**Hand-over note: motorised linear stage for lens-test benches**

I visited a builder of lens-test benches. They need a small motorised linear stage to carry optics and probes past a fixed instrument. We would sell about 600 a year, to them and to similar laboratories.

**Use**
- At least 90 mm of travel between end-of-travel signals, at 15 mm/s or more.
- Payload is 3.5 kg with the stage level, or 1.5 kg with it upright.
- It must return to a point within 5 µm, approached from either side.
- With the power off, an operator must be able to move the table by hand in fine amounts.
- If an end signal is ignored and the motor stalls at the end, nothing may be damaged.
- Clean, dry room, 15 to 30 °C.

**Fit**
- No more than 280 mm long, 75 mm wide and 36 mm high, without the cable. No more than 1 kg.
- It bolts to their plate: four M4 threads on 50 x 150 mm.
- The table is 60 x 60 mm, to suit their mounts: nine M4 on a 25 mm grid, four M3 on 32 x 32 and four M3 on 20 x 40.
- A second stage must bolt crosswise onto that 20 x 40 pattern. Its weight counts as payload.

**Electrical**
- Their driver is for two-phase, 200-step motors, up to 1.5 A per phase. One full step may move the table 12 µm at most.
- There is one nine-pin D-sub for everything. Sensor supply is anything from 5 to 24 V.
- They want two end signals and a home signal. A broken wire must read as "end reached".
- A 30 N tug on the cable must not reach any electrical joint.

**Money and making**
- Factory cost should be €550 or less, bought parts included.
- We are a small precision machine shop. There is no budget for dedicated forming tools, and one fitter assembles the batches.

## Design

## What the payload and a stalled motor ask for

Level, the payload presses down with 3.5 × 9.8 = 34 N. Upright, the drive lifts 15 N plus the carriage, about 17 N in all.

The stall is the harder case. A 12 µm step limit with 200 steps allows a lead of 2.4 mm at most. I take 2 mm: 10 µm a step, and 450 rpm at 15 mm/s. A 28 mm square motor with 0.0785 N m at 1.3 A suits the driver. Without losses, its stall thrust is 2π × 0.0785 / 0.002 = 247 N. Every piece between screw and base must bear that.

With two stages crossed, the upper one uses 0.85 kg plus its brake, and leaves at most 2.65 kg of payload. At 50 mm off centre, the whole 34 N puts 34 × (0.5 + 50/40) = 60 N on one guide block, against a rating of 2.55 kN.

## Fitting the run into 280 x 75 x 36

| Choice | Alternative | Why the alternative loses |
|---|---|---|
| Two size 9 profile rails, one long block each | Crossed rollers | Over 90 mm the cage shifts 45 mm along the table's 60 mm rails, leaving 15 mm for rollers |
| Preloaded 8 x 2 ball screw | Belt on a 16-tooth, 2 mm pulley | 32 mm a turn is 160 µm a step |
| | Sliding screw, 2 mm lead | Cheaper, and can hold an upright load, but friction and wear in a play-free nut work against 5 µm |
| Motor in line | Motor beside the base | 60 + 28 = 88 mm wide |
| Separate thrust bearings | Screw carried by the motor's bearings | Shorter, but their end play enters the position |
| Far bearing under the table's path | Bearing beyond the table's path | Needs about 45 mm more screw |
| Aluminium base | Steel base | About 88 cm³ of metal: 0.45 kg more, so 1.3 kg in all |

The hard stops are 103 mm apart. The table, base, bracket, 32.5 mm motor and knob then come to 250 mm, so the in-line motor fits.

The cost aim also rules out a position scale: it adds a scale and a reading head, and the nine pins are already taken by four motor leads, supply, ground and three signals. Precision therefore has to come from bought preloaded parts and accurate seats.

## Thrust that bypasses the motor

Two 6 x 15 x 5 angular contact bearings, a matched face-to-face pair with 20 N preload, sit in the motor bracket. Such a pair stays free of play to about 2.8 × 20 = 56 N, well above 17 N.

The screw's shoulder, a spacer and a lock nut clamp the inner rings. A cap clamps the outer rings. The cap's flange stands 0.7 mm off the housing, so that it still reaches a narrow pair. A disc coupling without play joins screw and motor.

At the far stop the thrust pulls the bracket off the base, 15 mm above the foot's lower edge. The two M3 screws sit 5 mm above that edge, so they share 247 × 15 / 5 = 740 N, or 370 N each. An M3 of class 8.8 has a proof load of about 2.9 kN. The cap takes the same 247 N, and its four M2.5 screws, at 0.15 N m, clamp it with about 4 × 0.15 / (0.2 × 0.0025) = 1200 N.

## Alignment without a skilled adjuster

M3 screws in 3.4 mm holes could let the bracket wander 0.2 mm each way. Two 2 mm dowels locate it instead, one in a hole and one in a slot. A 5 mm peg locates the far support, which can still turn to square itself on its bearing. These features are placed within 0.03 mm.

The nut has 0.25 mm of radial room in the table's boss, and its flange 0.2 mm round the screws, so it centres on the ball screw before the flange is tightened. The far bearing slides in its bore as the screw warms.

## Ends, home and a broken wire

A flag on the table passes through three slotted optical sensors. The end signals are 101 mm apart, and each comes 1 mm before a hard stop. The chosen sensors conduct when dark, at 3.3 V. Wired straight to the plug, they would let a broken core read as a clear beam, and 24 V would destroy them. On the board, a transistor therefore inverts each output: it conducts while the beam is clear, so that a broken core or a lost supply reads as an end.

A step-down module makes the 3.3 V. The sensors' three lamps, each behind 220 Ω, draw 3 × (3.3 − 1.2) / 220 = 29 mA. From 24 V, a linear regulator would turn 20.7 × 0.029 = 0.6 W of that into heat on a board 9 mm wide.

At the motor end, the nut's screw heads meet the bearing housing. At the far end, the table's boss meets two M3 screw heads. Both stops are plain metal.

## Making 600 a year from stock

Without forming tools, the bodies come from bar and plate, and the thin pieces from sheet.

| Piece | Material | Process and what it asks |
|---|---|---|
| Base | 6061-T6, black anodised | Milled; rail seats and peg bore in one set-up |
| Table | 6061-T6, black anodised | Milled; block seats in one plane |
| Motor bracket | 6061-T6, black anodised | Milled; bearing seat and motor pilot bored in line |
| Far support | 6061-T6, black anodised | Milled; foot and peg set from the bore |
| Bearing cap | 303 stainless | Milled; spigot and bore in one set-up |
| Spacer | 303 stainless | Turned; parallel faces |
| Lock nut | C360 brass | Turned; face and thread in one chucking |
| Knob | 6061-T6, black anodised | Turned; hub wall thick enough for a set screw |
| Flag | 304 stainless, 0.6 mm | Laser-cut and bent; holes clear of the bend |
| Cover | 5052-H32, 1 mm, black anodised | Laser-cut and bent; holes clear of the bend |
| Cable support | 5052-H32, 3 mm, black anodised | Laser-cut, then drilled |
| Sensor board | FR4, 1.2 mm | Parts on one side |

Rails with blocks, screw with nut, bearings, coupling, motor, sensors, the board's other parts, connectors, cable and fasteners are bought.

## One fitter, working from the base outward

1. Press in the dowels, then fit the rails, stop screws and far support. Leave the support slightly loose.
2. Fit the table. Pass the screw, with its nut and far bearing, through the boss into the support.
3. Fit the bracket, thrust pair, spacer and lock nut. A pin spanner holds the nut while a key in the screw's far end tightens it. Then fit the cap, and after it the nut's set screw, which stands out too far for the cap to pass.
4. Tighten the far support, then the nut's flange with the table near the motor end.
5. Fit the coupling, and the motor with its knob. Clamp the motor-side hub last, so that the disc lies unstrained.
6. Fit board, harness, flag, cover and cable support, and tie the cable.

## Against the brief

| Target | Verdict |
|---|---|
| 90 mm travel | Met: 101 mm between signals |
| 15 mm/s | To be tested under load; needs 450 rpm |
| 3.5 kg level | Met: 60 N on one guide block at 50 mm off centre, against 2.55 kN |
| 1.5 kg upright | Missed so far: without current the load runs back. While powered, half the holding torque gives 123 N before losses, against 17 N |
| 5 µm return | To be tested with the brake fitted; rests on the bought nut, bearings and coupling, and on the brake's drag |
| Hand movement | Missed so far upright, where the knob must be held against the load; met with the stage level: rear knob, 2 mm a turn |
| Stall at an end | Thrust met: 247 N against ratings of 1.3 kN for the screw and 1.4 kN for the thrust pair. To be tested: impact, and the blocks under the tipping moment at the far stop, 247 N × 8.5 mm = 2.1 N m |
| 280 x 75 x 36 mm | Met without the brake: 251 with the table at the far stop, 63.7 over the cover's screws, 32. To be checked with the brake, which has 29 mm of length left |
| 1 kg | Met without the brake: 0.85 kg. To be checked with the brake, which has 0.15 kg left |
| Plate, table and crosswise patterns | Met: base has 4.5 mm holes on 50 x 150 and 3.4 mm holes on 20 x 40; the 60 x 60 table has nine M4 on 25, and four M3 each on 32 x 32 and 20 x 40 |
| 12 µm step, 1.5 A | Met: 10 µm, 1.3 A |
| One nine-pin plug | Met: nine cores |
| 5 to 24 V, broken wire reads as end | Met: the step-down module takes 4 to 36 V, and an output conducts only while its beam is clear and its cores are whole |
| 30 N tug | Support met for a pull along the cable: about 19 MPa of in-plane bending at its lower screw, and up to 24 MPa sideways at the tie notches, against a yield of about 190 MPa. A sideways pull at the boot's end gives 30 × 24 / 7.5 = 96 MPa at the inner notch; its twist at the lower screw is to be worked out; grip of the ties and of the plug's hood to be tested |
| €550 | Not costed; served by stock material, standard rails, a single standard ball bearing at the far end and no position scale. Needs quotes, the brake's included, and our machining and fitting times |
| 15 to 30 °C | Far bearing met: it slides 135 × (0.000023 − 0.000012) × 15 = 0.02 mm as the aluminium base outgrows the steel screw, with 1 mm of room. Still to be worked out: how steady the temperature must be for 5 µm, as the screw alone grows by up to about 1.4 µm a degree between thrust pair and nut |

An upright stage runs back without current, so every stage needs a friction brake on the motor's rear shaft that holds the load yet lets the knob turn, though its drag will cost part of the 5 µm. It must hold at least 17 × 2 / (2π) = 5.4 mN m. Set to twice that, it would stop the motor about 10 × 2/π × 10.8 / 78.5 = 0.9 µm short from either side. Still to be worked out are its lining, how it is kept from turning with the shaft, and how far its drag changes with wear. The model below doesn't have this brake, and no stage may be released without it.

These weak spots remain:
- Rails and screw are open to dirt.
- The hard stops have no buffers, and the controller has 1 mm to stop in. If the impact test does harm, buffers must be added.
- The table's outer screw holes leave 0.8 mm to its edge.
- The motor's screws need a ball-end key.
- The motor cable loops about 9 mm beyond the cover on a tight radius, though it never flexes.
- Changing the harness means lifting the stage.

design.py (build123d, millimetres) builds the pieces and their assembly, and ends with product, the parts list, where each made piece names the folder of its shop programs. Its other words: bodies: what moves as one, the first standing still; joins: how the copies of a body hold; joints: a tree, each at 0 in the pose drawn; holds_by: the pair that keeps a setting, or hand, or load; stops: copies that meet at the end of a range; couples: gears, screws, belts and cables; cables: drawn only; order: each copy with the way it comes from, and how far; show: about six seconds of the product at work; in_place: wound, tied or threaded where it sits; carries: the load of its use; yearly: how many are made in a year; spec: the ratings, loads, sizes and flows of such a product; tolerances: datums, sizes and fits that matter, by piece. Part 1 of 2:

FILE: design.py
"""Motorised ball screw stage, 100 mm travel. The table runs along y, and y = 0 is the base's end face at the motor."""
import math
from build123d import *


# Metric threads: pitch, tap drill, clearance hole, socket head, its key and its counterbore
PITCH = {2: 0.4, 2.5: 0.45, 3: 0.5, 4: 0.7}
TAP_DRILL = {2: 1.6, 2.5: 2.05, 3: 2.5, 4: 3.3}
CLEAR = {2: 2.2, 2.5: 2.9, 3: 3.4, 4: 4.5}
HEAD = {2: 3.8, 2.5: 4.5, 3: 5.5}
KEY = {2: 1.5, 2.5: 2, 3: 2.5}
COUNTERBORE = {2: 4.2, 2.5: 5, 3: 6, 4: 8}
REAM_DRILL, REAM_PAST = {2: 1.8, 5: 4.5}, 0.5  # the drill for a reamed hole; the reamer goes past the pin, and the drill past the reamer

# Stage
WIDTH, HEIGHT, AXIS_Z, BASE_L, BASE_H = 60, 32, 16, 165, 14
TRAVEL, OVERTRAVEL, SPEED = 100, 1.5, 20  # the run past each end, and the speed in mm/s
MID_Y, TABLE_Y = 84.5, 57.5  # the table's centre at mid-travel, and where it stands
END_Y = (MID_Y - TRAVEL / 2 - OVERTRAVEL, MID_Y + TRAVEL / 2 + OVERTRAVEL)  # and at its hard stops
CHAMFER, CORNER_R = 1, 3


def grid(dx, dy, nx=2, ny=2, x=0, y=0):
    return [(x + dx * (i - (nx - 1) / 2), y + dy * (j - (ny - 1) / 2)) for i in range(nx) for j in range(ny)]


# Guides: miniature profile rail, size 9, with long blocks
RAIL_X, RAIL_L, RAIL_W, RAIL_H, RAIL_SINK = 20, 142, 9, 6.5, 3.5  # the rails leave the corner counterbores open, and carry the whole blocks from limit to limit
RAIL_HOLES = [MID_Y - 5 + y for _, y in grid(0, 20, 1, 7)]
TRACK_Z, TRACK_R = 4.1, 0.8
BLOCK_W, BLOCK_L, BLOCK_TOP, BLOCK_GAP, END_CAP_L = 20, 29.9, 10, 2, 5
BLOCK_HOLES, BLOCK_THREAD = grid(15, 16), 3  # a screw may enter to 0.5 from the floor

# Base
SHOULDER_L, SHOULDER_W, SHOULDER_Z = 140, 2, 15.5
SEAT_X = RAIL_X + RAIL_W / 2
RIDGE_X = SEAT_X + SHOULDER_W
TROUGH_W, TROUGH_L, TROUGH_R = 29, 150, 5
FLOOR_Z = 5.5
CORNER_HOLES, CORNER_SINK = grid(50, 150, y=MID_Y), 4.5
INNER_HOLES, INNER_SINK = grid(20, 40, 2, 4, y=MID_Y), 3
RAIL_SCREWS = [(x, y) for x in (-RAIL_X, RAIL_X) for y in RAIL_HOLES]
RAIL_THREAD, FOOT_THREAD, BOARD_THREAD, COVER_THREAD = 5.8, 5.25, 4.4, 3.7  # depths of its blind threads
POCKET_X, POCKET_L, POCKET_H = -23, 127, 10  # room for the sensor board
RELIEF_X, LAND_W, LAND_Z = -22.5, 5, 4.5  # the board rests on three lands, where it has no copper
FLAG_SLOT_L, PAD_W, PAD_H = 109, 5, 1.1
WELL_W, WELL_Y, WELL_H = 5, (17, 22), 9  # room for the board's plug, open to the underside
WELL_X = POCKET_X - WELL_W / 2
GROOVE_X, GROOVE_W, GROOVE_H, GROOVE_R = -20, 3, 4, 6  # cable groove in the underside
BRANCH_D = GROOVE_W + 0.2  # the groove's walls grip the sensor cable above the mounting face
GROOVE = [(GROOVE_X, -GROOVE_W), (GROOVE_X, WELL_Y[0] + WELL_X - GROOVE_X), (WELL_X, WELL_Y[0])]

# Ball screw 8 x 2 and nut; the journals' lengths run from the shoulder toward the motor
SCREW_D, LEAD, BALL_R, BALL_DEPTH = 8, 2, 0.7, 0.6
SHOULDER_Y, SCREW_L = -6.5, 127  # the nut stops more than a lead short of each end
FAR_Y = SHOULDER_Y + SCREW_L
JOURNAL_D, JOURNAL_L, FINE_L, FINE_PITCH, STUB_L, FAR_L = 6, 17.7, 7.2, 0.75, 7, 7.5
HOLD_KEY, HOLD_DEPTH = 3, 3  # hexagon socket in the far end, to turn the screw against its lock nut
CLIP_D, CLIP_T, CLIP_SLOT = 5.7, 0.7, 0.8  # DIN 471
NUT_D, NUT_L = 14, 12
FLANGE_D, FLANGE_FLATS, FLANGE_T, NUT_PCD = 27, 18, 4, 21
NUT_HOLES = grid(NUT_PCD * math.cos(math.radians(30)), NUT_PCD * math.sin(math.radians(30)))
BEARING_D, BEARING_W, INNER_RING_D = 13, 5, 8.2  # floating bearing, size 686
THRUST_D, THRUST_RING_D, LEAD_IN = 15, 8.8, 0.3  # angular contact pair, size 719/6, and the chamfer of both seats

# Table; y from its centre
TABLE_Z, SEAT_Z, SEAT_L = 21, BASE_H + BLOCK_TOP, 44
CHANNEL_W, CHANNEL_Z, CHANNEL_R = 20, 25.5, 5  # passes over the far support
BOSS_W, BOSS_T, BOSS_Z = 27, 8, 6.5
BOSS_BORE = NUT_D + 0.5  # room for the nut to centre on the screw before its flange is tightened
BOSS_HOLE, BOSS_THREAD = (0, -25), 5.5  # the blind M4 over the nut
ROOF_HOLES, ROOF_THREAD = [(0, 0), (0, 25)], 4.5  # blind too, so that no screw of the load can strike the far support
M4_HOLES = [p for p in grid(25, 25, 3, 3) if p not in (BOSS_HOLE, *ROOF_HOLES)]
M3_HOLES = grid(32, 32) + grid(40, 20)
TABLE_SCREWS, TABLE_SINK = [(side + x, y) for side in (-RAIL_X, RAIL_X) for x, y in BLOCK_HOLES], 4.5

# Far support and stop screws
SUPPORT_Y, SUPPORT_W, SUPPORT_T, SUPPORT_TOP, SUPPORT_CHAMFER = FAR_Y - 1, 18, 10, 25, 2
SUPPORT_SCREWS, SUPPORT_SEAT, SUPPORT_THREAD = grid(13, 0, 2, 1, y=SUPPORT_Y + SUPPORT_T / 2), 3.5, 4.7
PEG_D, PEG_L, PEG_PLAY = 5, 2, 0.01  # a peg under the support sets it on the base's centre line
PEG_AT, PEG_DEPTH = (0, SUPPORT_Y + SUPPORT_T / 2), PEG_L + REAM_PAST  # its bore in the trough's floor, H7
STOP_SCREWS = grid(23, 0, 2, 1, y=END_Y[1] - WIDTH / 2 + BOSS_T + HEAD[3] / 2)

# Motor bracket: foot, bearing housing, two arms and motor plate
BRACKET_W, BRACKET_Z, BRACKET_TOP = 37, 1, 31
FOOT_W, FOOT_T, FOOT_TOP, NOTCH_W = 56, 5.5, 13, 30
FOOT_SCREWS = grid(50, 0, 2, 1, y=6)
DOWEL_D, DOWEL_L, DOWEL_OUT, DOWELS = 2, 6, 2.5, grid(36, 0, 2, 1, y=9)  # two dowels set the foot on the base's end face
DOWEL_SEAT_L = DOWEL_L - DOWEL_OUT + REAM_PAST  # they are pressed into the base, m6 in H7
DOWEL_SLIP_D, DOWEL_SLIP_L = DOWEL_D + 0.01, DOWEL_OUT + REAM_PAST  # the first slips into a reamed hole in the foot
DOWEL_SLOT_W, DOWEL_SLOT_L = DOWEL_D + 0.03, 2.6  # and the second into a slot
HOUSING_Y, CAP_Y, PLATE_Y, MOTOR_Y = -4, -17, -38, -42.5
HOUSING_CHAMFER, BAY_W, ARM_Z, ARM_TOP = 2, 26, 10, 23
THROAT_D = 12.5  # shoulder and cap bear on the outer rings only, and the cap passes over the lock nut
CAP_W, CAP_H, CAP_T, CAP_CHAMFER, CAP_HOLES = 21.5, 19, 2, 1.5, grid(13.8, 13.8)
PAIR_Y, CAP_GAP = SHOULDER_Y - 2 * BEARING_W, 0.7  # the cap stands off the housing, so that it nips even the narrowest matched pair
SPIGOT_D, SPIGOT_H = THRUST_D - 0.1, PAIR_Y - CAP_Y + CAP_GAP
MOTOR_GRIP, MOTOR_SEAT = 4, 6  # the plate under the heads of the motor's screws, and the height of their seats

# Spacer, lock nut and disc coupling
SPACER_D, SPACER_BORE, SPACER_L = 8, 6.1, 2
LOCK_D, LOCK_L, LOCK_Y = 12, 5.5, PAIR_Y - SPACER_L
TOMMY_D, TOMMY_DEPTH, TOMMY_Z = 2, 1.5, 3.1
GRUB_L, TIP_D, TIP_L, TIP_OUT = 4, 1.4, 1.5, 0.7  # the nut's M3 set screw has a brass tip, which spares the thread
SHAFT_D, HUB_D, HUB_L, HUB_Y = 5, 16, 7.5, SHOULDER_Y - JOURNAL_L  # the first hub seats on the journal's end
HUB_GAP, DISC_D, DISC_BORE, DISC_T, DISC_PCD, DISC_WASHER_D = 1, 15, 6.5, 0.3, 11, 3
SLIT_W, CLAMP_X, CLAMP_Z, CLAMP_SEAT = 0.8, 5.2, 4.5, 2.5
COUPLING_L = 2 * HUB_L + HUB_GAP

# Stepper motor, NEMA 11 face, and knob
MOTOR_W, MOTOR_L, MOTOR_CAP, MOTOR_CHAMFER, MOTOR_HOLES, REAR_SHAFT = 28, 32.5, 7, 1.5, grid(23, 23), 9
PILOT_D, PILOT_H, MOTOR_THREAD, FRONT_SHAFT, SHAFT_FLAT = 22, 2, 2.5, 9, 2  # a screw may enter by 2 at most
TIE_HEAD_D, TIE_HEAD_H, RECESS_W, RECESS_H = 4, 2, 11.5, 0.3
SOCKET_W, SOCKET_H, SOCKET_L, PLUG_H, PLUG_L = 4.5, 16, 6.5, 14, 3.5
TONGUE_W, TONGUE_H, TONGUE_L, BEAD = 3, 13, 4.5, 0.3  # the plug's lock bead clicks into the socket's wall
KNOB_D, KNOB_T, KNOB_HUB_D, KNOB_HUB_L, KNOB_CHAMFER = 18, 4, 12, 5, 0.4
KNOB_Y = MOTOR_Y - MOTOR_L - 1

# Sensor board, its slotted sensors and its connector
BOARD_L, BOARD_W, BOARD_T, BOARD_R, BEAM_Z = 124, 9, 1.2, 1, 5.2
BOARD_SCREWS = [(y, BEAM_Z + 1.5) for y in (49.5, 143)]  # the first stands inboard, to leave the board's end to the connector
LANDS = [MID_Y - (POCKET_L - LAND_W) / 2, *(y for y, _ in BOARD_SCREWS)]
RELIEFS = [(a + LAND_W / 2, b - LAND_W / 2) for a, b in zip(LANDS, LANDS[1:])]
SENSOR_L, SENSOR_W, SENSOR_H, SENSOR_GAP, SENSOR_FLOOR = 4, 6, 5, 3, 1.5
SENSOR_Y = [y for y, _ in grid(TRAVEL / 2 + 2.5, 0, 3, 1, MID_Y)]  # a limit trips 1 before its hard stop
HEADER_Y, HEADER_W, HEADER_H, HEADER_L, HEADER_WALL = 23.4, 7, 2.9, 4.25, 0.6  # JST SH, five ways; its mouth faces the motor
CRIMP_W, CRIMP_OUT, CRIMP_IN, WAYS = 6, 2, 3, grid(0, 1, 1, 5)  # its plug, outside and inside the mouth
REGULATOR, REGULATOR_AT = (3.8, 3, 1.6), (72.5, 7.2)  # the board's other parts stand above and below the flag's path
TRANSISTORS = grid(5, 0, 3, 1, 61, 7.5)  # one inverts each sensor's output
RESISTOR, BASE_RESISTORS, LAMP_RESISTORS = (1.6, 0.8, 0.45), grid(5, 0, 3, 1, 59.8, 3.2), grid(5, 0, 3, 1, 62.2, 3.2)
CAPACITOR, CAPACITORS = (3.2, 1.6, 1.6), [(71, 3.2), (75, 3.2), (77.5, 7.5)]  # one before the regulator, two after it

# Flag and cover
FLAG_T, FLAG_W, FLAG_TOP, FLAG_SHOULDER, FLAG_NECK = 0.6, 10, 30.5, 15.3, 14.3
FLAG_TIP_W, FLAG_TIP_X, FLAG_THREAD = 4, -26.6, 3  # the foot that shades the sensors, and the screws' thread
FLAG_SCREWS = grid(6.4, 0, 2, 1, y=28.3)
COVER_T, COVER_L, COVER_Z, COVER_R = 1, 126, 0.5, 1.5
COVER_X = -WIDTH / 2 - PAD_H
COVER_LIP_X = POCKET_X - BOARD_T - 0.5  # the lip shields the sensors from below
COVER_SCREWS = grid(120, 0, 2, 1, MID_Y, 11.9)

# Cable support and cable
STAY_T, STAY_W, STAY_END, STAY_THREAD = 3, 6, -60, 5.7
STAY_Y, KNEE_Z, CABLE_Z = (PLATE_Y + MOTOR_Y) / 2, 12, 6
STAY_SCREWS = grid(0, 7, 1, 2, STAY_Y, 19.5)
TIE_Y, TIE_W, TIE_T, TIE_NOTCH = (-50, -55.5), 2.5, 1, 0.5
CABLE_D, BOOT_D, BOOT_Y, BOOT_L, TAG_T = 8, 9, -44, 30, 0.3
STAY_X = -BRACKET_W / 2 - STAY_T
CABLE_X = STAY_X - BOOT_D / 2
DSUB_AT, DSUB_H = (-45, -270), 15

UP, DOWN = (Align.CENTER, Align.CENTER, Align.MIN), (Align.CENTER, Align.CENTER, Align.MAX)
LEFT, FRONT, BACK, UNDER = (0, -90, 0), (90, 0, 0), (-90, 0, 0), (180, 0, 0)  # turn z to -x, -y, +y and -z


def on_side(x, points):
    return [Location((x, y, z), LEFT) for y, z in points]


def on_axis(y, points=((0, 0),), turn=FRONT):
    return [Location((x, y, AXIS_Z + z), turn) for x, z in points]


def on_top(z, points, turn=(0, 0, 0)):
    return [Location((x, y, z), turn) for x, y in points]


def drill_depth(m, thread):
    return round(thread + 1.5 * PITCH[m] + 0.05, 1)


def sink(d, depth):
    Cylinder(d / 2, depth, align=DOWN, mode=Mode.SUBTRACT)


def drill_blind(d, depth):
    sink(d, depth)
    with Locations((0, 0, -depth)):  # the drill's point
        Cone(0, d / 2, 0.3 * d, align=DOWN, mode=Mode.SUBTRACT)


def tap_blind(m, thread):
    sink(m, thread)
    drill_blind(TAP_DRILL[m], drill_depth(m, thread))


def ream_blind(d, depth):
    sink(d, depth)
    drill_blind(REAM_DRILL[round(d)], depth + REAM_PAST)
    lead_in(d)


def lead_in(d):
    Cone(d / 2, d / 2 + LEAD_IN, LEAD_IN, align=DOWN, mode=Mode.SUBTRACT)


def block(x, y, z, mode=Mode.ADD):
    """A box between two values on each axis."""
    with Locations((sum(x) / 2, sum(y) / 2, sum(z) / 2)):
        Box(*(abs(b - a) for a, b in (x, y, z)), mode=mode)


def span(size, centre=0):
    return centre - size / 2, centre + size / 2


# Made pieces


def make_base():
    with BuildPart() as base:
        block(span(WIDTH), (0, BASE_L), (0, BASE_H))
        chamfer(base.edges().filter_by(Axis.Z), CHAMFER)
        for y, _ in COVER_SCREWS:  # pads hold the cover clear of the flag
            block((COVER_X, -WIDTH / 2), span(PAD_W, y), (0, BASE_H))
        for side in (-1, 1):  # datum shoulders of the rails
            block((side * SEAT_X, side * RIDGE_X), span(SHOULDER_L, MID_Y), (BASE_H, SHOULDER_Z))
        with BuildSketch(Plane.XY.offset(FLOOR_Z)):
            RectangleRounded(TROUGH_W, 2 * TROUGH_L, TROUGH_R)
        extrude(amount=HEIGHT, mode=Mode.SUBTRACT)
        with BuildSketch(Plane.YZ.offset(POCKET_X)):
            with Locations((MID_Y, 0)):
                RectangleRounded(POCKET_L, 2 * POCKET_H, CORNER_R)
        extrude(amount=-WIDTH, mode=Mode.SUBTRACT)
        with BuildSketch(Plane.YZ.offset(RELIEF_X)):
            for start, end in RELIEFS:
                with Locations(((start + end) / 2, 0)):
                    RectangleRounded(end - start, 2 * POCKET_H, CORNER_R)
            with Locations((LANDS[1], 0)):  # the board's tracks pass under the middle land
                Rectangle(2 * LAND_W, 2 * LAND_Z)
        extrude(amount=-WIDTH, mode=Mode.SUBTRACT)
        block((-WIDTH, -RIDGE_X), span(FLAG_SLOT_L, MID_Y), (0, BASE_H), Mode.SUBTRACT)
        with BuildSketch():
            with BuildLine() as line:
                FilletPolyline(*GROOVE, radius=GROOVE_R)
            SlotArc(line.wire(), GROOVE_W)
        extrude(amount=GROOVE_H, mode=Mode.SUBTRACT)
        with BuildSketch():
            SlotCenterPoint((WELL_X, sum(WELL_Y) / 2), (WELL_X, WELL_Y[1]), WELL_W)
        extrude(amount=WELL_H, mode=Mode.SUBTRACT)
        for m, z, points, depth in ((4, BASE_H, CORNER_HOLES, CORNER_SINK), (3, FLOOR_Z, INNER_HOLES, INNER_SINK)):
            with Locations(on_top(z, points)):
                sink(CLEAR[m], z)
                sink(COUNTERBORE[m], depth)
        with Locations(on_top(0, SUPPORT_SCREWS, UNDER)):
            sink(CLEAR[2.5], FLOOR_Z)
            sink(COUNTERBORE[2.5], SUPPORT_SEAT)
        with Locations(on_top(FLOOR_Z, [PEG_AT])):
            ream_blind(PEG_D, PEG_DEPTH)
        with Locations([Location((x, 0, z), FRONT) for x, z in DOWELS]):
            ream_blind(DOWEL_D, DOWEL_SEAT_L)
        with Locations(on_top(FLOOR_Z, STOP_SCREWS)):
            sink(3, FLOOR_Z)
        with Locations(on_top(BASE_H, RAIL_SCREWS)):
            tap_blind(3, RAIL_THREAD)
        with Locations([Location((x, 0, z), FRONT) for x, z in FOOT_SCREWS]):
            tap_blind(3, FOOT_THREAD)
        with Locations(on_side(POCKET_X, BOARD_SCREWS)):
            tap_blind(2, BOARD_THREAD)
        with Locations(on_side(COVER_X, COVER_SCREWS)):
            tap_blind(2, COVER_THREAD)
    return base.part


def make_table():
    edge = WIDTH / 2
    with BuildPart() as table:
        block(span(WIDTH), span(WIDTH), (TABLE_Z, HEIGHT))
        chamfer(table.edges().filter_by(Axis.Z), CHAMFER)
        block(span(WIDTH), span(SEAT_L), (TABLE_Z, SEAT_Z), Mode.SUBTRACT)
        with BuildSketch(Plane.XY.offset(CHANNEL_Z)):
            with Locations((0, edge)):
                RectangleRounded(CHANNEL_W, 2 * (WIDTH - BOSS_T), CHANNEL_R)
        extrude(amount=-HEIGHT, mode=Mode.SUBTRACT)
        block(span(BOSS_W), (-edge, BOSS_T - edge), (BOSS_Z, TABLE_Z))
        with Locations(on_axis(-edge)):
            sink(BOSS_BORE, BOSS_T)
        with Locations(on_axis(-edge, NUT_HOLES)):
            sink(3, BOSS_T)
        for d, points in ((4, M4_HOLES), (3, M3_HOLES), (CLEAR[3], TABLE_SCREWS)):
            with Locations(on_top(HEIGHT, points)):
                sink(d, HEIGHT - TABLE_Z)
        with Locations(on_top(HEIGHT, [BOSS_HOLE])):
            tap_blind(4, BOSS_THREAD)
        with Locations(on_top(HEIGHT, ROOF_HOLES)):  # flat-bottomed
            sink(4, ROOF_THREAD)
            sink(TAP_DRILL[4], drill_depth(4, ROOF_THREAD))
        with BuildSketch(Plane.XY.offset(HEIGHT)):
            for x, y in TABLE_SCREWS:
                with Locations((x, y)):
                    Circle(COUNTERBORE[3] / 2)
                if abs(x) > RAIL_X:  # the outer counterbores are notches
                    with Locations((x + math.copysign(COUNTERBORE[3] / 2, x), y)):
                        Rectangle(COUNTERBORE[3], COUNTERBORE[3])
        extrude(amount=-TABLE_SINK, mode=Mode.SUBTRACT)
        with Locations(on_side(-edge, FLAG_SCREWS)):
            tap_blind(2, FLAG_THREAD)
    return table.part

def make_motor_bracket():
    with BuildPart() as bracket:
        with BuildSketch(Plane.XY.offset(BRACKET_Z)) as plan:
            Rectangle(FOOT_W, FOOT_T, align=(Align.CENTER, Align.MAX))
            Rectangle(BRACKET_W, -MOTOR_Y, align=(Align.CENTER, Align.MAX))
            fillet([v for v in plan.vertices() if abs(v.Y + FOOT_T) < 0.01 and abs(v.X) < FOOT_W / 2 - 1], CORNER_R)
        extrude(amount=FOOT_TOP - BRACKET_Z)
        chamfer([e for e in bracket.edges().filter_by(Axis.Y).group_by(Axis.Z)[-1] if abs(e.center().X) > FOOT_W / 2 - 1], CHAMFER)
        with BuildPart() as upper:
            block(span(BRACKET_W), (MOTOR_Y, HOUSING_Y), (FOOT_TOP, BRACKET_TOP))
            chamfer(upper.edges().filter_by(Axis.Y).group_by(Axis.Z)[-1], CHAMFER)
            with Locations([Location((x, HOUSING_Y, FOOT_TOP), (0, 0, 45)) for x in span(BRACKET_W)]):
                Box(HOUSING_CHAMFER * 2**0.5, HOUSING_CHAMFER * 2**0.5, HEIGHT, align=UP, mode=Mode.SUBTRACT)
        for z in ((0, ARM_Z), (ARM_TOP, HEIGHT)):
            block(span(WIDTH), (PLATE_Y, CAP_Y), z, Mode.SUBTRACT)
        for z in ((0, BRACKET_Z + MOTOR_SEAT), (BRACKET_TOP - MOTOR_SEAT, HEIGHT)):
            block(span(WIDTH), (MOTOR_Y + MOTOR_GRIP, PLATE_Y), z, Mode.SUBTRACT)
        with BuildSketch():  # bay for the coupling
            with Locations((0, (PLATE_Y + CAP_Y) / 2)):
                RectangleRounded(BAY_W, CAP_Y - PLATE_Y, CORNER_R)
        extrude(amount=HEIGHT, mode=Mode.SUBTRACT)
        with BuildSketch(Plane.XY.offset(FLOOR_Z)):  # the nut's flange runs into this notch
            RectangleRounded(NOTCH_W, -2 * HOUSING_Y, CORNER_R)
        extrude(amount=HEIGHT, mode=Mode.SUBTRACT)
        block(span(GROOVE_W, GROOVE_X), (-FOOT_T - CORNER_R, 0), (0, GROOVE_H), Mode.SUBTRACT)
        with Locations(on_axis(MOTOR_Y)):  # pilot and bearing seat, H7 and in line
            sink(PILOT_D, PLATE_Y - MOTOR_Y + CORNER_R)
            sink(THRUST_D, SHOULDER_Y - MOTOR_Y)
            sink(THROAT_D, -MOTOR_Y)
        with Locations(on_axis(CAP_Y)):
            lead_in(THRUST_D)
        with Locations(on_axis(MOTOR_Y, MOTOR_HOLES)):
            sink(CLEAR[2.5], PLATE_Y - MOTOR_Y)
        with Locations(on_axis(CAP_Y, CAP_HOLES)):
            sink(2.5, HOUSING_Y - CAP_Y)
        with Locations([Location((x, 0, z), BACK) for x, z in FOOT_SCREWS]):
            sink(CLEAR[3], FOOT_T)
        with Locations([Location((x, 0, z), BACK) for x, z in DOWELS]):
            ream_blind(DOWEL_SLIP_D, DOWEL_SLIP_L)
        with BuildSketch(Plane.XZ), Locations(DOWELS[1]):  # the slot takes up the error in the dowels' spacing
            SlotOverall(DOWEL_SLOT_L, DOWEL_SLOT_W)
        extrude(amount=DOWEL_SLIP_L, mode=Mode.SUBTRACT)
        with Locations(on_side(-BRACKET_W / 2, STAY_SCREWS)):
            tap_blind(2.5, STAY_THREAD)
    return bracket.part

def make_far_support():
    with BuildPart() as support:
        block(span(SUPPORT_W), (0, SUPPORT_T), (FLOOR_Z, SUPPORT_TOP))
        chamfer(support.edges().filter_by(Axis.Y).group_by(Axis.Z)[-1], SUPPORT_CHAMFER)
        with Locations((0, SUPPORT_T / 2, FLOOR_Z)):
            Cylinder((PEG_D - PEG_PLAY) / 2, PEG_L, align=DOWN)
        chamfer(support.edges().sort_by(Axis.Z)[0], LEAD_IN)
        with Locations(on_axis(0)):
            sink(BEARING_D, SUPPORT_T)  # H7, no shoulder: the bearing floats
            lead_in(BEARING_D)
        with Locations(on_top(FLOOR_Z, [(x, y - SUPPORT_Y) for x, y in SUPPORT_SCREWS], UNDER)):
            tap_blind(2.5, SUPPORT_THREAD)
    return support.part


def make_bearing_cap():
    with BuildPart() as cap:
        with BuildSketch() as outline:
            Rectangle(CAP_W, CAP_H)
            chamfer(outline.vertices(), CAP_CHAMFER)
        extrude(amount=CAP_T)
        Cylinder(SPIGOT_D / 2, SPIGOT_H, align=DOWN)
        Hole(THROAT_D / 2)
        with Locations(CAP_HOLES):
            Hole(CLEAR[2.5] / 2)
    return cap.part


def ring(outside, bore, length):
    with BuildPart() as part:
        Cylinder(outside / 2, length, align=UP)
        Hole(bore / 2)
    return part.part


def make_spacer():
    return ring(SPACER_D, SPACER_BORE, SPACER_L)


def make_lock_nut():
    with BuildPart() as nut:
        Cylinder(LOCK_D / 2, LOCK_L, align=UP)
        Hole(JOURNAL_D / 2)  # M6 x 0.75
        with Locations((0, 0, TOMMY_Z)), PolarLocations(LOCK_D / 2, 2), Locations(Rot(0, 90, 0)):
            sink(TOMMY_D, TOMMY_DEPTH)  # for a pin spanner
        with Locations(Location((0, -LOCK_D / 2, TOMMY_Z), FRONT)):
            sink(3, LOCK_D / 2)
    return nut.part


def make_knob():
    with BuildPart() as knob:
        with Locations((0, 0, KNOB_HUB_L)):
            Cylinder(KNOB_D / 2, KNOB_T, align=UP)  # the rim is knurled, but drawn plain
        chamfer(knob.edges().filter_by(GeomType.CIRCLE), KNOB_CHAMFER)
        Cylinder(KNOB_HUB_D / 2, KNOB_HUB_L, align=UP)
        Hole(SHAFT_D / 2)
        with Locations(Location((0, KNOB_HUB_D / 2, KNOB_HUB_L / 2), BACK)):
            sink(3, KNOB_HUB_D / 2)
    return knob.part


def angle_section(x, z, top, tip, t):
    """An upright leg with its inside at x, and a foot with its underside at z, bent at a radius of one thickness."""
    with BuildSketch(Plane.XZ) as section:
        Polygon((x - t, top), (x - t, z), (tip, z), (tip, z + t), (x, z + t), (x, top), align=None)
        for corner, r in (((x - t, z), 2 * t), ((x, z + t), t)):
            fillet(section.vertices().sort_by_distance(corner)[0], r)
    return section.sketch


def flag_outline(bottom):
    half = [(FLAG_TIP_W / 2, bottom), (FLAG_TIP_W / 2, FLAG_NECK), (FLAG_W / 2, FLAG_SHOULDER), (FLAG_W / 2, FLAG_TOP)]
    with BuildSketch() as outline:
        Polygon(*half, *[(-y, z) for y, z in half[::-1]], align=None)
        with Locations(FLAG_SCREWS):
            Circle(CLEAR[2] / 2, mode=Mode.SUBTRACT)
    return outline.sketch


def make_flag():
    with BuildPart() as flag:
        extrude(angle_section(-WIDTH / 2, BEAM_Z - FLAG_T / 2, FLAG_TOP, FLAG_TIP_X, FLAG_T), amount=FLAG_W / 2, both=True)
        extrude(Plane.YZ * flag_outline(0), amount=WIDTH, both=True, mode=Mode.INTERSECT)
    return flag.part


def cover_outline(bottom):
    with BuildSketch() as outline:
        with Locations((0, bottom)):
            Rectangle(COVER_L, BASE_H - bottom, align=(Align.CENTER, Align.MIN))
        fillet(outline.vertices().group_by(Axis.Y)[-1], COVER_R)
        with Locations([(y - MID_Y, z) for y, z in COVER_SCREWS]):
            Circle(CLEAR[2] / 2, mode=Mode.SUBTRACT)
    return outline.sketch


def make_cover():
    with BuildPart() as cover:
        extrude(angle_section(COVER_X, COVER_Z, BASE_H, COVER_LIP_X, COVER_T), amount=COVER_L / 2, both=True)
        extrude(Plane.YZ * cover_outline(0), amount=WIDTH, both=True, mode=Mode.INTERSECT)
    return cover.part


def make_cable_support():
    with BuildPart() as stay:
        with BuildSketch():
            with BuildLine() as line:
                FilletPolyline(STAY_SCREWS[1], (STAY_Y, KNEE_Z), (STAY_Y - (KNEE_Z - CABLE_Z), CABLE_Z), (STAY_END, CABLE_Z), radius=STAY_W)
            SlotArc(line.wire(), STAY_W)
            with Locations([(y, z) for y in TIE_Y for z in span(STAY_W, CABLE_Z)]):
                Rectangle(TIE_W + 1, 2 * TIE_NOTCH, mode=Mode.SUBTRACT)
            with Locations(STAY_SCREWS):
                Circle(CLEAR[2.5] / 2, mode=Mode.SUBTRACT)
        extrude(amount=STAY_T)
    return stay.part


def on_board(y, z):
    """The board's own x and y, seen from the side of the parts."""
    return MID_Y - y, z - BEAM_Z


def make_sensor_board():
    with BuildPart() as board:
        with BuildSketch():
            RectangleRounded(BOARD_L, BOARD_W, BOARD_R)
            with Locations([on_board(*p) for p in BOARD_SCREWS]):
                Circle(CLEAR[2] / 2, mode=Mode.SUBTRACT)
        extrude(amount=BOARD_T)
    return board.part


# Bought pieces


def rail_section(play):
    with BuildSketch(Plane.XZ) as section:
        Rectangle(RAIL_W + 2 * play, RAIL_H + play, align=(Align.CENTER, Align.MIN))
        chamfer(section.vertices().group_by(Axis.Y)[-1], 0.3)
        with Locations([(x, TRACK_Z) for x in span(RAIL_W + 2 * play)]):
            Circle(TRACK_R - play, mode=Mode.SUBTRACT)
    return section.sketch


def make_rail():
    with BuildPart() as rail:
        Box(RAIL_W, RAIL_L, RAIL_H, align=UP)
        chamfer(rail.edges().filter_by(Axis.Y, reverse=True), 0.5)
        extrude(rail_section(0), amount=RAIL_L, both=True, mode=Mode.INTERSECT)
        with Locations(on_top(RAIL_H, [(0, y - MID_Y) for y in RAIL_HOLES])):
            CounterBoreHole(3.5 / 2, COUNTERBORE[3] / 2, RAIL_SINK)
    return rail.part


def make_guide_block():
    with BuildPart() as body:  # the balls stay inside the bought unit
        block(span(BLOCK_W - 0.4), span(BLOCK_L), (BLOCK_GAP, BLOCK_TOP))
        block(span(BLOCK_W), span(BLOCK_L), (BLOCK_TOP - 3, BLOCK_TOP))  # datum edges
        extrude(rail_section(0.05), amount=BLOCK_L, both=True, mode=Mode.SUBTRACT)
        with Locations(on_top(BLOCK_TOP, BLOCK_HOLES)):
            sink(3, BLOCK_THREAD)
    return body.part


def make_block_end_cap():
    with BuildPart() as cap:
        block(span(BLOCK_W - 0.6), span(END_CAP_L), (BLOCK_GAP, BLOCK_TOP - 0.3))
        extrude(rail_section(0.15), amount=END_CAP_L, both=True, mode=Mode.SUBTRACT)
    return cap.part


def make_ball_screw():
    with BuildPart() as turn:  # one turn of the ball track
        path = Wire([Edge.make_helix(LEAD, LEAD, SCREW_D / 2)])
        with BuildSketch(Plane.XZ):
            with Locations((SCREW_D / 2 + BALL_R - BALL_DEPTH, 0)):
                Circle(BALL_R)
        sweep(path=path, is_frenet=True)
    with BuildPart() as screw:
        Cylinder(SCREW_D / 2, SCREW_L, rotation=(0, 0, 90), align=DOWN)
        with Locations([(0, 0, -z) for z in range(2 * LEAD, SCREW_L + 2 * LEAD, LEAD)]):
            add(turn.part, mode=Mode.SUBTRACT)
        Cylinder(JOURNAL_D / 2, JOURNAL_L, align=UP)
        Cylinder(SHAFT_D / 2, JOURNAL_L + STUB_L, align=UP)
        with Locations((0, 0, -SCREW_L)):
            Cylinder(JOURNAL_D / 2, FAR_L, align=DOWN)
        with Locations((0, 0, -SCREW_L - BEARING_W - CLIP_SLOT)):
            add(ring(SCREW_D, CLIP_D, CLIP_SLOT), mode=Mode.SUBTRACT)
        with BuildSketch(Plane.XY.offset(-SCREW_L - FAR_L)):
            RegularPolygon(HOLD_KEY / 2, 6, major_radius=False)
        extrude(amount=HOLD_DEPTH, mode=Mode.SUBTRACT)
    return screw.part


def make_ball_nut():
    with BuildPart() as nut:  # balls and deflectors stay inside the bought unit
        Cylinder(FLANGE_D / 2, FLANGE_T, align=UP)
        Box(FLANGE_D, FLANGE_FLATS, FLANGE_T, align=UP, mode=Mode.INTERSECT)
        chamfer(nut.edges().group_by(Axis.Z)[-1], 0.3)
        Cylinder(NUT_D / 2, NUT_L, align=DOWN)
        Hole(SCREW_D / 2)
        with Locations((0, 0, FLANGE_T), (0, 0, -NUT_L)):  # seats of the wipers
            Cylinder(SCREW_D / 2 + 1, 2, mode=Mode.SUBTRACT)
        with Locations(NUT_HOLES):
            Hole(CLEAR[3] / 2)
    return nut.part


def make_inner_ring(inner_d):
    return ring(inner_d, JOURNAL_D, BEARING_W)


def make_outer_ring(d, inner_d):
    with BuildPart() as outer:  # the balls stay inside the bought bearing
        add(ring(d, inner_d + 0.1, BEARING_W))
        with Locations((0, 0, 0), (0, 0, BEARING_W)):  # shields and cage lie below the faces
            Cylinder(d / 2 - 1, 0.6, mode=Mode.SUBTRACT)
    return outer.part


def make_coupling_hub():
    with BuildPart() as hub:
        add(ring(HUB_D, SHAFT_D, HUB_L))
        chamfer(hub.faces().sort_by(Axis.Z)[0].outer_wire().edges(), 0.3)
        block((0, HUB_D), span(SLIT_W), (0, HUB_L), Mode.SUBTRACT)
        with Locations(Location((CLAMP_X, -HUB_D / 2, CLAMP_Z), FRONT)):
            sink(COUNTERBORE[2], HUB_D / 2 - CLAMP_SEAT)
            sink(CLEAR[2], HUB_D / 2)
            sink(2, HUB_D)
    return hub.part


def make_coupling_disc():
    with BuildPart() as disc:  # bolted to each hub at two points; the bolts stay inside the bought unit
        Cylinder(DISC_D / 2, DISC_T)
        Hole(DISC_BORE / 2)
        for angle, side in ((45, UP), (135, DOWN)):
            with PolarLocations(DISC_PCD / 2, 2, angle):
                Cylinder(DISC_WASHER_D / 2, HUB_GAP / 2, align=side)
    return disc.part


def make_circlip():
    with BuildPart() as clip:
        with BuildSketch():
            with Locations((0, 0.25)):
                Circle(3.9)
            with Locations((0, -3.5)):
                RectangleRounded(6.3, 3, 1)
            Circle(CLIP_D / 2, mode=Mode.SUBTRACT)
            Rectangle(1.5, BEARING_D, align=(Align.CENTER, Align.MAX), mode=Mode.SUBTRACT)
            with Locations(grid(3.9, 0, 2, 1, y=-3.9)):
                Circle(0.6, mode=Mode.SUBTRACT)
        extrude(amount=CLIP_T)
    return clip.part


def motor_slice(start, end):
    with BuildPart() as part:
        block(span(MOTOR_W), span(MOTOR_W), (start, end))
        chamfer(part.edges().filter_by(Axis.Z), MOTOR_CHAMFER)
        chamfer(part.edges().filter_by(Axis.Z, reverse=True), 0.2)
        Hole(SHAFT_D / 2 + 0.05)
    return part.part


def make_motor_front():
    with BuildPart() as front:
        add(motor_slice(0, MOTOR_CAP))
        with Locations((0, 0, -PILOT_H)):
            add(ring(PILOT_D - 0.04, SHAFT_D + 0.1, PILOT_H))
        with Locations(on_top(0, MOTOR_HOLES, UNDER)):
            sink(2.5, MOTOR_THREAD)
        block(span(RECESS_W), (MOTOR_W / 2 - RECESS_H, MOTOR_W), (2, MOTOR_CAP - 1), Mode.SUBTRACT)
    return front.part


def make_motor_stator():
    return motor_slice(MOTOR_CAP, MOTOR_L - SOCKET_L)


def make_motor_rear():
    with BuildPart() as rear:
        add(motor_slice(MOTOR_L - SOCKET_L, MOTOR_L))
        block(span(RECESS_W), (MOTOR_W / 2 - RECESS_H, MOTOR_W), (MOTOR_L - SOCKET_L, MOTOR_L - 1), Mode.SUBTRACT)
        with Locations(on_top(MOTOR_L, MOTOR_HOLES)):
            sink(TIE_HEAD_D + 1.6, TIE_HEAD_H)
    return rear.part


def plug_tongue():
    with BuildPart() as tongue:  # the contacts stay inside the bought connector
        block(span(TONGUE_W, -SOCKET_W / 2), span(TONGUE_H), (0, TONGUE_L))
        with Locations(((-SOCKET_W - TONGUE_W) / 2 + BEAD, 0, TONGUE_L / 3)):
            Cylinder(2 * BEAD, TONGUE_H / 3, rotation=FRONT)
    return tongue.part


def make_motor_socket():
    with BuildPart() as socket:
        block((-SOCKET_W, 0), span(SOCKET_H), (0, SOCKET_L))
        fillet(socket.faces().sort_by(Axis.X)[0].edges().sort_by(Axis.Z)[1:], 1)
        add(plug_tongue(), mode=Mode.SUBTRACT)
    return socket.part


def make_motor_shaft():
    with BuildPart() as shaft:
        with Locations((0, 0, -FRONT_SHAFT)):
            Cylinder(SHAFT_D / 2, FRONT_SHAFT + MOTOR_L + REAR_SHAFT, align=UP)
        block(span(SHAFT_D), (SHAFT_FLAT, SHAFT_D), (MOTOR_L + 1, MOTOR_L + REAR_SHAFT), Mode.SUBTRACT)
    return shaft.part


def pan_head(d, height):
    with BuildPart() as head:
        Cylinder(d / 2, height, align=UP)
        fillet(head.edges().sort_by(Axis.Z)[-1], height / 2)
        with Locations(Location((0, 0, height)), Location((0, 0, height), (0, 0, 90))):
            Box(0.55 * d, 0.12 * d, height, mode=Mode.SUBTRACT)
    return head.part


def make_motor_tie_screw():
    return pan_head(TIE_HEAD_D, TIE_HEAD_H)  # the shank stays inside the bought motor


def make_motor_plug():
    with BuildPart() as plug:
        block((-SOCKET_W, -0.5), span(PLUG_H), (-PLUG_L, 0))
        block((-SOCKET_W - 0.5, -SOCKET_W), span(PLUG_H), (-PLUG_L, -PLUG_L / 2))  # grip rib
        add(plug_tongue())
    return plug.part


def make_sensor():
    with BuildPart() as sensor:
        Box(SENSOR_L, SENSOR_W, SENSOR_H, align=UP)
        block(span(SENSOR_L), span(SENSOR_GAP), (SENSOR_FLOOR, SENSOR_H), Mode.SUBTRACT)
    return sensor.part


def make_chip(length, width, height):
    with BuildPart() as chip:
        Box(length, width, height, align=UP)
    return chip.part


def make_transistor():
    with BuildPart() as transistor:  # SOT-23
        block(span(2.9), span(1.3), (0.1, 1.1))
        for x, y in ((-0.95, -1.2), (0.95, -1.2), (0, 1.2)):
            block(span(0.4, x), (0, y), (0, 0.6))
    return transistor.part


def sensor_tongue():
    with BuildPart() as tongue:  # the contacts stay inside the bought connector
        block((-CRIMP_IN, 0), span(HEADER_W - 2 * HEADER_WALL), (HEADER_WALL, HEADER_H - HEADER_WALL))
        with Locations((-CRIMP_IN / 2, 0, HEADER_H - HEADER_WALL - BEAD)):
            Cylinder(2 * BEAD, HEADER_W / 3, rotation=FRONT)
    return tongue.part


def make_sensor_socket():
    with BuildPart() as socket:
        block((-HEADER_L, 0), span(HEADER_W), (0, HEADER_H))
        add(sensor_tongue(), mode=Mode.SUBTRACT)
    return socket.part


def make_sensor_plug():
    with BuildPart() as plug:
        block((0, CRIMP_OUT), span(CRIMP_W), (0.2, HEADER_H))
        add(sensor_tongue())
    return plug.part


def make_socket_screw(m, length):
    with BuildPart() as screw:
        Cylinder(HEAD[m] / 2, m, align=UP)
        chamfer(screw.edges().sort_by(Axis.Z)[-1], m / 12)
        Cylinder(m / 2, length, align=DOWN)
        chamfer(screw.edges().sort_by(Axis.Z)[0], 0.12 * m)
        with BuildSketch(Plane.XY.offset(m)):
            RegularPolygon(KEY[m] / 2, 6, major_radius=False)
        extrude(amount=-0.55 * m, mode=Mode.SUBTRACT)
    return screw.part


def make_pan_screw(length):
    with BuildPart() as screw:
        add(pan_head(4, 1.6))
        Cylinder(1, length, align=DOWN)
    return screw.part


def make_set_screw(m, length):
    with BuildPart() as screw:
        Cylinder(m / 2, length, align=DOWN)
        chamfer(screw.edges().sort_by(Axis.Z)[0], 0.12 * m)
        with BuildSketch():
            RegularPolygon(m / 4, 6, major_radius=False)
        extrude(amount=-1.2, mode=Mode.SUBTRACT)
    return screw.part


def make_dowel():
    with BuildPart() as dowel:
        Cylinder(DOWEL_D / 2, DOWEL_L, align=UP)
        chamfer(dowel.edges().filter_by(GeomType.CIRCLE), 0.1 * DOWEL_D)
    return dowel.part


def make_brass_tip():
    with BuildPart() as tip:
        Cylinder(TIP_D / 2, TIP_L, align=UP)
        chamfer(tip.edges().sort_by(Axis.Z)[0], 0.08 * TIP_D)
    return tip.part

def make_tipped_screw():
    with BuildPart() as screw:
        with Locations((0, 0, TIP_OUT)):
            Cylinder(3 / 2, GRUB_L - TIP_OUT, align=UP)
        chamfer(screw.edges().filter_by(GeomType.CIRCLE), 0.6 * PITCH[3])
        add(make_brass_tip(), mode=Mode.SUBTRACT)
        with BuildSketch(Plane.XY.offset(GRUB_L)):
            RegularPolygon(3 / 4, 6, major_radius=False)
        extrude(amount=-1.2, mode=Mode.SUBTRACT)
    return screw.part


def make_earth_tag():
    with BuildPart() as tag:
        with BuildSketch():
            Circle(2.4)
            with Locations((0, 5)):
                SlotOverall(10, 2.5, rotation=90)
            Circle(1.35, mode=Mode.SUBTRACT)
            with Locations((0, 8.75)):
                Circle(0.6, mode=Mode.SUBTRACT)
        extrude(amount=TAG_T)
    return tag.part


def make_cable_boot():
    with BuildPart() as boot:
        Cylinder(BOOT_D / 2, BOOT_L, align=UP)
        chamfer(boot.edges().sort_by(Axis.Z)[0], 2, 0.5)
        Hole(CABLE_D / 2 - 0.5)
        with Locations((0, 0, BOOT_L)):
            sink(CABLE_D, BOOT_L - 3)
    return boot.part


def make_cable_tie():
    with BuildPart() as tie:
        with BuildSketch() as bundle:  # round the boot and the notched support
            Circle(BOOT_D / 2)
            reach, half = BOOT_D / 2 + STAY_T, STAY_W / 2 - TIE_NOTCH
            angle = math.atan2(half, reach) + math.acos(BOOT_D / 2 / math.hypot(reach, half))
            x, y = BOOT_D / 2 * math.cos(angle), BOOT_D / 2 * math.sin(angle)
            Polygon((x, -y), (reach, -half), (reach, half), (x, y), align=None)
            inside = bundle.sketch
            offset(amount=TIE_T)
            add(inside, mode=Mode.SUBTRACT)
        extrude(amount=TIE_W / 2, both=True)
        with Locations(Rot(0, 0, 125) * Pos(BOOT_D / 2 + 2, 0, 0)):  # ratchet head, tail cut off
            Box(3.6, 5, 4.7)
            Box(2, 5, TIE_W + 0.4, align=(Align.MIN, Align.MIN, Align.CENTER), mode=Mode.SUBTRACT)
    return tie.part


def make_dsub_plug():
    """Nine-pin male plug in its hood; the cable enters at the origin."""
    with BuildPart() as plug:
        with BuildSketch():
            Polygon((7, 0), (-7, 0), (-7, -6), (-16, -22), (-16, -36), (16, -36), (16, -22), (7, -6), align=None)
        extrude(amount=DSUB_H / 2, both=True)
        fillet(plug.edges(), 1.5)
        with BuildSketch(Plane.XZ.offset(36)) as shell:  # DE-9 shell, pins at 2.77 x 2.84
            Trapezoid(19, 9.2, 80)
            fillet(shell.vertices(), 2.5)
            offset(amount=-0.4, mode=Mode.SUBTRACT)
            with Locations(grid(2.77, 0, 5, 1, y=-1.42) + grid(2.77, 0, 4, 1, y=1.42)):
                Circle(0.5)
            with Locations(grid(25, 0, 2, 1)):  # jack screws, 4-40
                Circle(1.4)
        extrude(amount=6)
    return plug.part


TABLE = Pos(0, TABLE_Y, 0)
NUT_Y = TABLE_Y - WIDTH / 2
RAILS = [Pos(x, MID_Y, BASE_H) for x in (-RAIL_X, RAIL_X)]
BLOCKS = [Pos(x, TABLE_Y, BASE_H) for x in (-RAIL_X, RAIL_X)]
PAIR, FLOATING = [on_axis(y)[0] for y in (SHOULDER_Y, SHOULDER_Y - BEARING_W)], on_axis(FAR_Y + BEARING_W)[0]
HUBS = [on_axis(HUB_Y)[0], on_axis(HUB_Y - COUPLING_L, turn=BACK)[0]]
MOTOR, KNOB, LOCK = (on_axis(y)[0] for y in (MOTOR_Y, KNOB_Y, LOCK_Y))
GRUB = LOCK * Location((0, -JOURNAL_D / 2, TOMMY_Z), FRONT)
BOARD = Location(Plane((POCKET_X, MID_Y, BEAM_Z), (0, -1, 0), (-1, 0, 0)))
HEADER = BOARD * Pos(*on_board(HEADER_Y, BEAM_Z), BOARD_T)
PLUG_Y = MOTOR_Y - MOTOR_L + SOCKET_L
PLUG = on_axis(PLUG_Y, [(-MOTOR_W / 2, 0)])[0]

if __name__ == "__main__":
    rail, guide_block, end_cap = make_rail(), make_guide_block(), make_block_end_cap()
    inner_ring, outer_ring = make_inner_ring(THRUST_RING_D), make_outer_ring(THRUST_D, THRUST_RING_D)
    hub, sensor, tie, tie_screw = make_coupling_hub(), make_sensor(), make_cable_tie(), make_motor_tie_screw()

    m3x5, m3x6, m3x8, m3x10 = (make_socket_screw(3, length) for length in (5, 6, 8, 10))
    m25x6, m25x8, m2x6 = make_socket_screw(2.5, 6), make_socket_screw(2.5, 8), make_socket_screw(2, 6)
    pan3, pan4, pan5 = (make_pan_screw(length) for length in (3, 4, 5))
    dowel = make_dowel()
    resistor, capacitor, transistor = make_chip(*RESISTOR), make_chip(*CAPACITOR), make_transistor()
    assembly = Compound(children=[
        Location() * make_base(),  # Base-1
        *[place * rail for place in RAILS],  # Rail
        *[place * m3x8 for place in on_top(BASE_H + RAIL_H - RAIL_SINK, RAIL_SCREWS)],  # Rail screw
        *[place * guide_block for place in BLOCKS],  # Guide block
        *[place * Pos(0, y, 0) * end_cap for place in BLOCKS for y in span(BLOCK_L + END_CAP_L)],  # Block end cap
        TABLE * make_table(),  # Table-1
        *[TABLE * place * m3x6 for place in on_top(HEIGHT - TABLE_SINK, TABLE_SCREWS)],  # Table screw
        *[place * m3x5 for place in on_top(FLOOR_Z, STOP_SCREWS)],  # Stop screw
        Pos(0, SUPPORT_Y, 0) * make_far_support(),  # Far support-1
        *[place * m25x6 for place in on_top(SUPPORT_SEAT, SUPPORT_SCREWS, UNDER)],  # Support screw
        on_axis(SHOULDER_Y)[0] * make_ball_screw(),  # Ball screw-1
        on_axis(NUT_Y)[0] * make_ball_nut(),  # Ball nut-1
        *[place * m3x10 for place in on_axis(NUT_Y - FLANGE_T, NUT_HOLES)],  # Nut screw
        *[place * inner_ring for place in PAIR],  # Thrust bearing inner ring
        *[place * outer_ring for place in PAIR],  # Thrust bearing outer ring
        FLOATING * make_inner_ring(INNER_RING_D),  # Bearing inner ring-1
        FLOATING * make_outer_ring(BEARING_D, INNER_RING_D),  # Bearing outer ring-1
        on_axis(FAR_Y + BEARING_W + CLIP_T)[0] * make_circlip(),  # Circlip-1
        *[Location((x, -DOWEL_OUT, z), BACK) * dowel for x, z in DOWELS],  # Dowel
        Location() * make_motor_bracket(),  # Motor bracket-1
        *[Location((x, -FOOT_T, z), FRONT) * m3x10 for x, z in FOOT_SCREWS],  # Bracket screw
        on_axis(CAP_Y - CAP_GAP)[0] * make_bearing_cap(),  # Bearing cap-1
        *[place * m25x8 for place in on_axis(CAP_Y - CAP_GAP - CAP_T, CAP_HOLES)],  # Cap screw
        on_axis(PAIR_Y)[0] * make_spacer(),  # Spacer-1
        LOCK * make_lock_nut(),  # Lock nut-1
        GRUB * make_tipped_screw(),  # Lock nut set screw-1
        GRUB * make_brass_tip(),  # Set screw tip-1
        *[place * hub for place in HUBS],  # Coupling hub
        *[place * Location((CLAMP_X, -CLAMP_SEAT, CLAMP_Z), FRONT) * m2x6 for place in HUBS],  # Clamp screw
        on_axis(HUB_Y - COUPLING_L / 2)[0] * make_coupling_disc(),  # Coupling disc-1
        MOTOR * make_motor_front(),  # Motor front-1
        MOTOR * make_motor_stator(),  # Motor stator-1
        MOTOR * make_motor_rear(),  # Motor rear-1
        PLUG * make_motor_socket(),  # Motor socket-1
        MOTOR * make_motor_shaft(),  # Motor shaft-1
        *[MOTOR * place * tie_screw for place in on_top(MOTOR_L - TIE_HEAD_H, MOTOR_HOLES)],  # Motor tie screw
        *[place * m25x6 for place in on_axis(MOTOR_Y + MOTOR_GRIP, MOTOR_HOLES, BACK)],  # Motor screw
        PLUG * make_motor_plug(),  # Motor plug-1
        KNOB * make_knob(),  # Knob-1
        KNOB * Location((0, SHAFT_FLAT + 4, KNOB_HUB_L / 2), BACK) * make_set_screw(3, 4),  # Knob set screw-1
        BOARD * make_sensor_board(),  # Sensor board-1
        *[BOARD * Pos(*on_board(y, BEAM_Z), BOARD_T) * sensor for y in SENSOR_Y],  # Sensor
        BOARD * Pos(*on_board(*REGULATOR_AT), BOARD_T) * make_chip(*REGULATOR),  # Regulator-1
        *[BOARD * Pos(*on_board(*p), BOARD_T) * transistor for p in TRANSISTORS],  # Transistor
        *[BOARD * Pos(*on_board(*p), BOARD_T) * resistor for p in BASE_RESISTORS],  # Base resistor
        *[BOARD * Pos(*on_board(*p), BOARD_T) * resistor for p in LAMP_RESISTORS],  # Lamp resistor
        *[BOARD * Pos(*on_board(*p), BOARD_T) * capacitor for p in CAPACITORS],  # Capacitor
        HEADER * make_sensor_socket(),  # Sensor socket-1
        HEADER * make_sensor_plug(),  # Sensor plug-1
        *[place * pan5 for place in on_side(POCKET_X - BOARD_T, BOARD_SCREWS)],  # Board screw
        TABLE * make_flag(),  # Flag-1
        *[TABLE * place * pan3 for place in on_side(-WIDTH / 2 - FLAG_T, FLAG_SCREWS)],  # Flag screw
        Pos(0, MID_Y, 0) * make_cover(),  # Cover-1
        *[place * pan4 for place in on_side(COVER_X - COVER_T, COVER_SCREWS)],  # Cover screw
        Location(Plane.YZ.offset(STAY_X)) * make_cable_support(),  # Cable support-1
        on_side(STAY_X, STAY_SCREWS)[1] * make_earth_tag(),  # Earth tag-1
        *[on_side(x, [p])[0] * m25x8 for x, p in zip((STAY_X, STAY_X - TAG_T), STAY_SCREWS)],  # Cable support screw
        Location((CABLE_X, BOOT_Y, CABLE_Z), FRONT) * make_cable_boot(),  # Cable boot-1
        *[Location((CABLE_X, y, CABLE_Z), FRONT) * tie for y in TIE_Y],  # Cable tie
        Pos(*DSUB_AT, DSUB_H / 2) * make_dsub_plug(),  # D-sub plug-1
    ])


def made(folder, material, finish):
    return {"folder": folder, "material": material, "finish": finish}


def bought(name, material, finish, **more):
    return {"bought": name, "material": material, "finish": finish, **more}


def fastener(name, finish="blackened steel"):
    return {"bought": name, "finish": finish}


def thread(male, d, pitch, start, end):
    return {"male": male, "d": d, "pitch": pitch, "from": start, "to": end}


def copies(name, last, first=1):
    return [f"{name}-{n}" for n in range(first, last + 1)]


def put(names, way, travel):
    return {"put": names, "from": way, "travel": travel}


def located(at, fit):
    return {"at": at, "size": fit, "position": IN_LINE}


def cable(d, finish, *points):
    """A run of cable through the points, each with its direction."""
    return {"d": d, "finish": finish, "through": [["frame", point, way] for point, way in points]}


ALUMINIUM, STAINLESS, BLACK = "aluminium 6061-T6", "stainless steel 303", "black anodised"
GUIDE = f"profile rail and carriage miniature 9, long, {RAIL_L} long, 2.55 kN"
DRIVE = f"ball screw and nut 8 x 2, ground and preloaded, thread {SCREW_L} long, ends machined to order, 1.3 kN"
THRUST = "angular contact ball bearing 719/6, 6 x 15 x 5, 25 degrees, matched pair face to face (DF), preload 20 N, 1.4 kN"
COUPLING = "miniature disc coupling 16 x 16, clamp hubs, bores 5 and 5, backlash-free, 0.5 N m"
TIPPED = "set screw with brass tip M3 x 4, socket 1.5"
STEPPER = "NEMA stepper motor 11, 28 x 32.5, double shaft 5 cut to order, side socket, 1.3 A, 0.0785 N m"
ABOVE, BELOW, SIDE, NEAR, FAR = [0, 0, 1], [0, 0, -1], [-1, 0, 0], [0, -1, 0], [0, 1, 0]
IN_LINE = 0.03  # tolerance of place on what sets the screw's axis
STROKE = [y - TABLE_Y for y in END_Y]
BOARD_PARTS = [*copies("Sensor", 3), "Sensor socket-1", "Regulator-1", *copies("Transistor", 3),
               *copies("Base resistor", 3), *copies("Lamp resistor", 3), *copies("Capacitor", 3)]
SLEEVE_END, SLEEVE_WAY, BRANCH_Z = [-21, -57.5, 15.5], [0.7, -0.7, -0.3], GROOVE_H - BRANCH_D / 2
BRANCH_END, CORE_END, SLANT = [GROOVE_X - 1, -12, BRANCH_Z], [WELL_X + 1, WELL_Y[0] - 1, BRANCH_Z], [-1, 1, 0]

product = {
    "name": "Motorised ball screw stage",
    "yearly": 600,
    "pieces": {
        "Base": made("base", ALUMINIUM, BLACK),
        "Table": made("table", ALUMINIUM, BLACK),
        "Motor bracket": made("motor_bracket", ALUMINIUM, BLACK),
        "Far support": made("far_support", ALUMINIUM, BLACK),
        "Bearing cap": made("bearing_cap", STAINLESS, "stainless steel"),
        "Spacer": made("spacer", STAINLESS, "stainless steel"),
        "Lock nut": made("lock_nut", "brass C360", "brass") | {"threads": [thread(False, JOURNAL_D, FINE_PITCH, [0, 0, 0], [0, 0, LOCK_L])]},
        "Knob": made("knob", ALUMINIUM, BLACK),
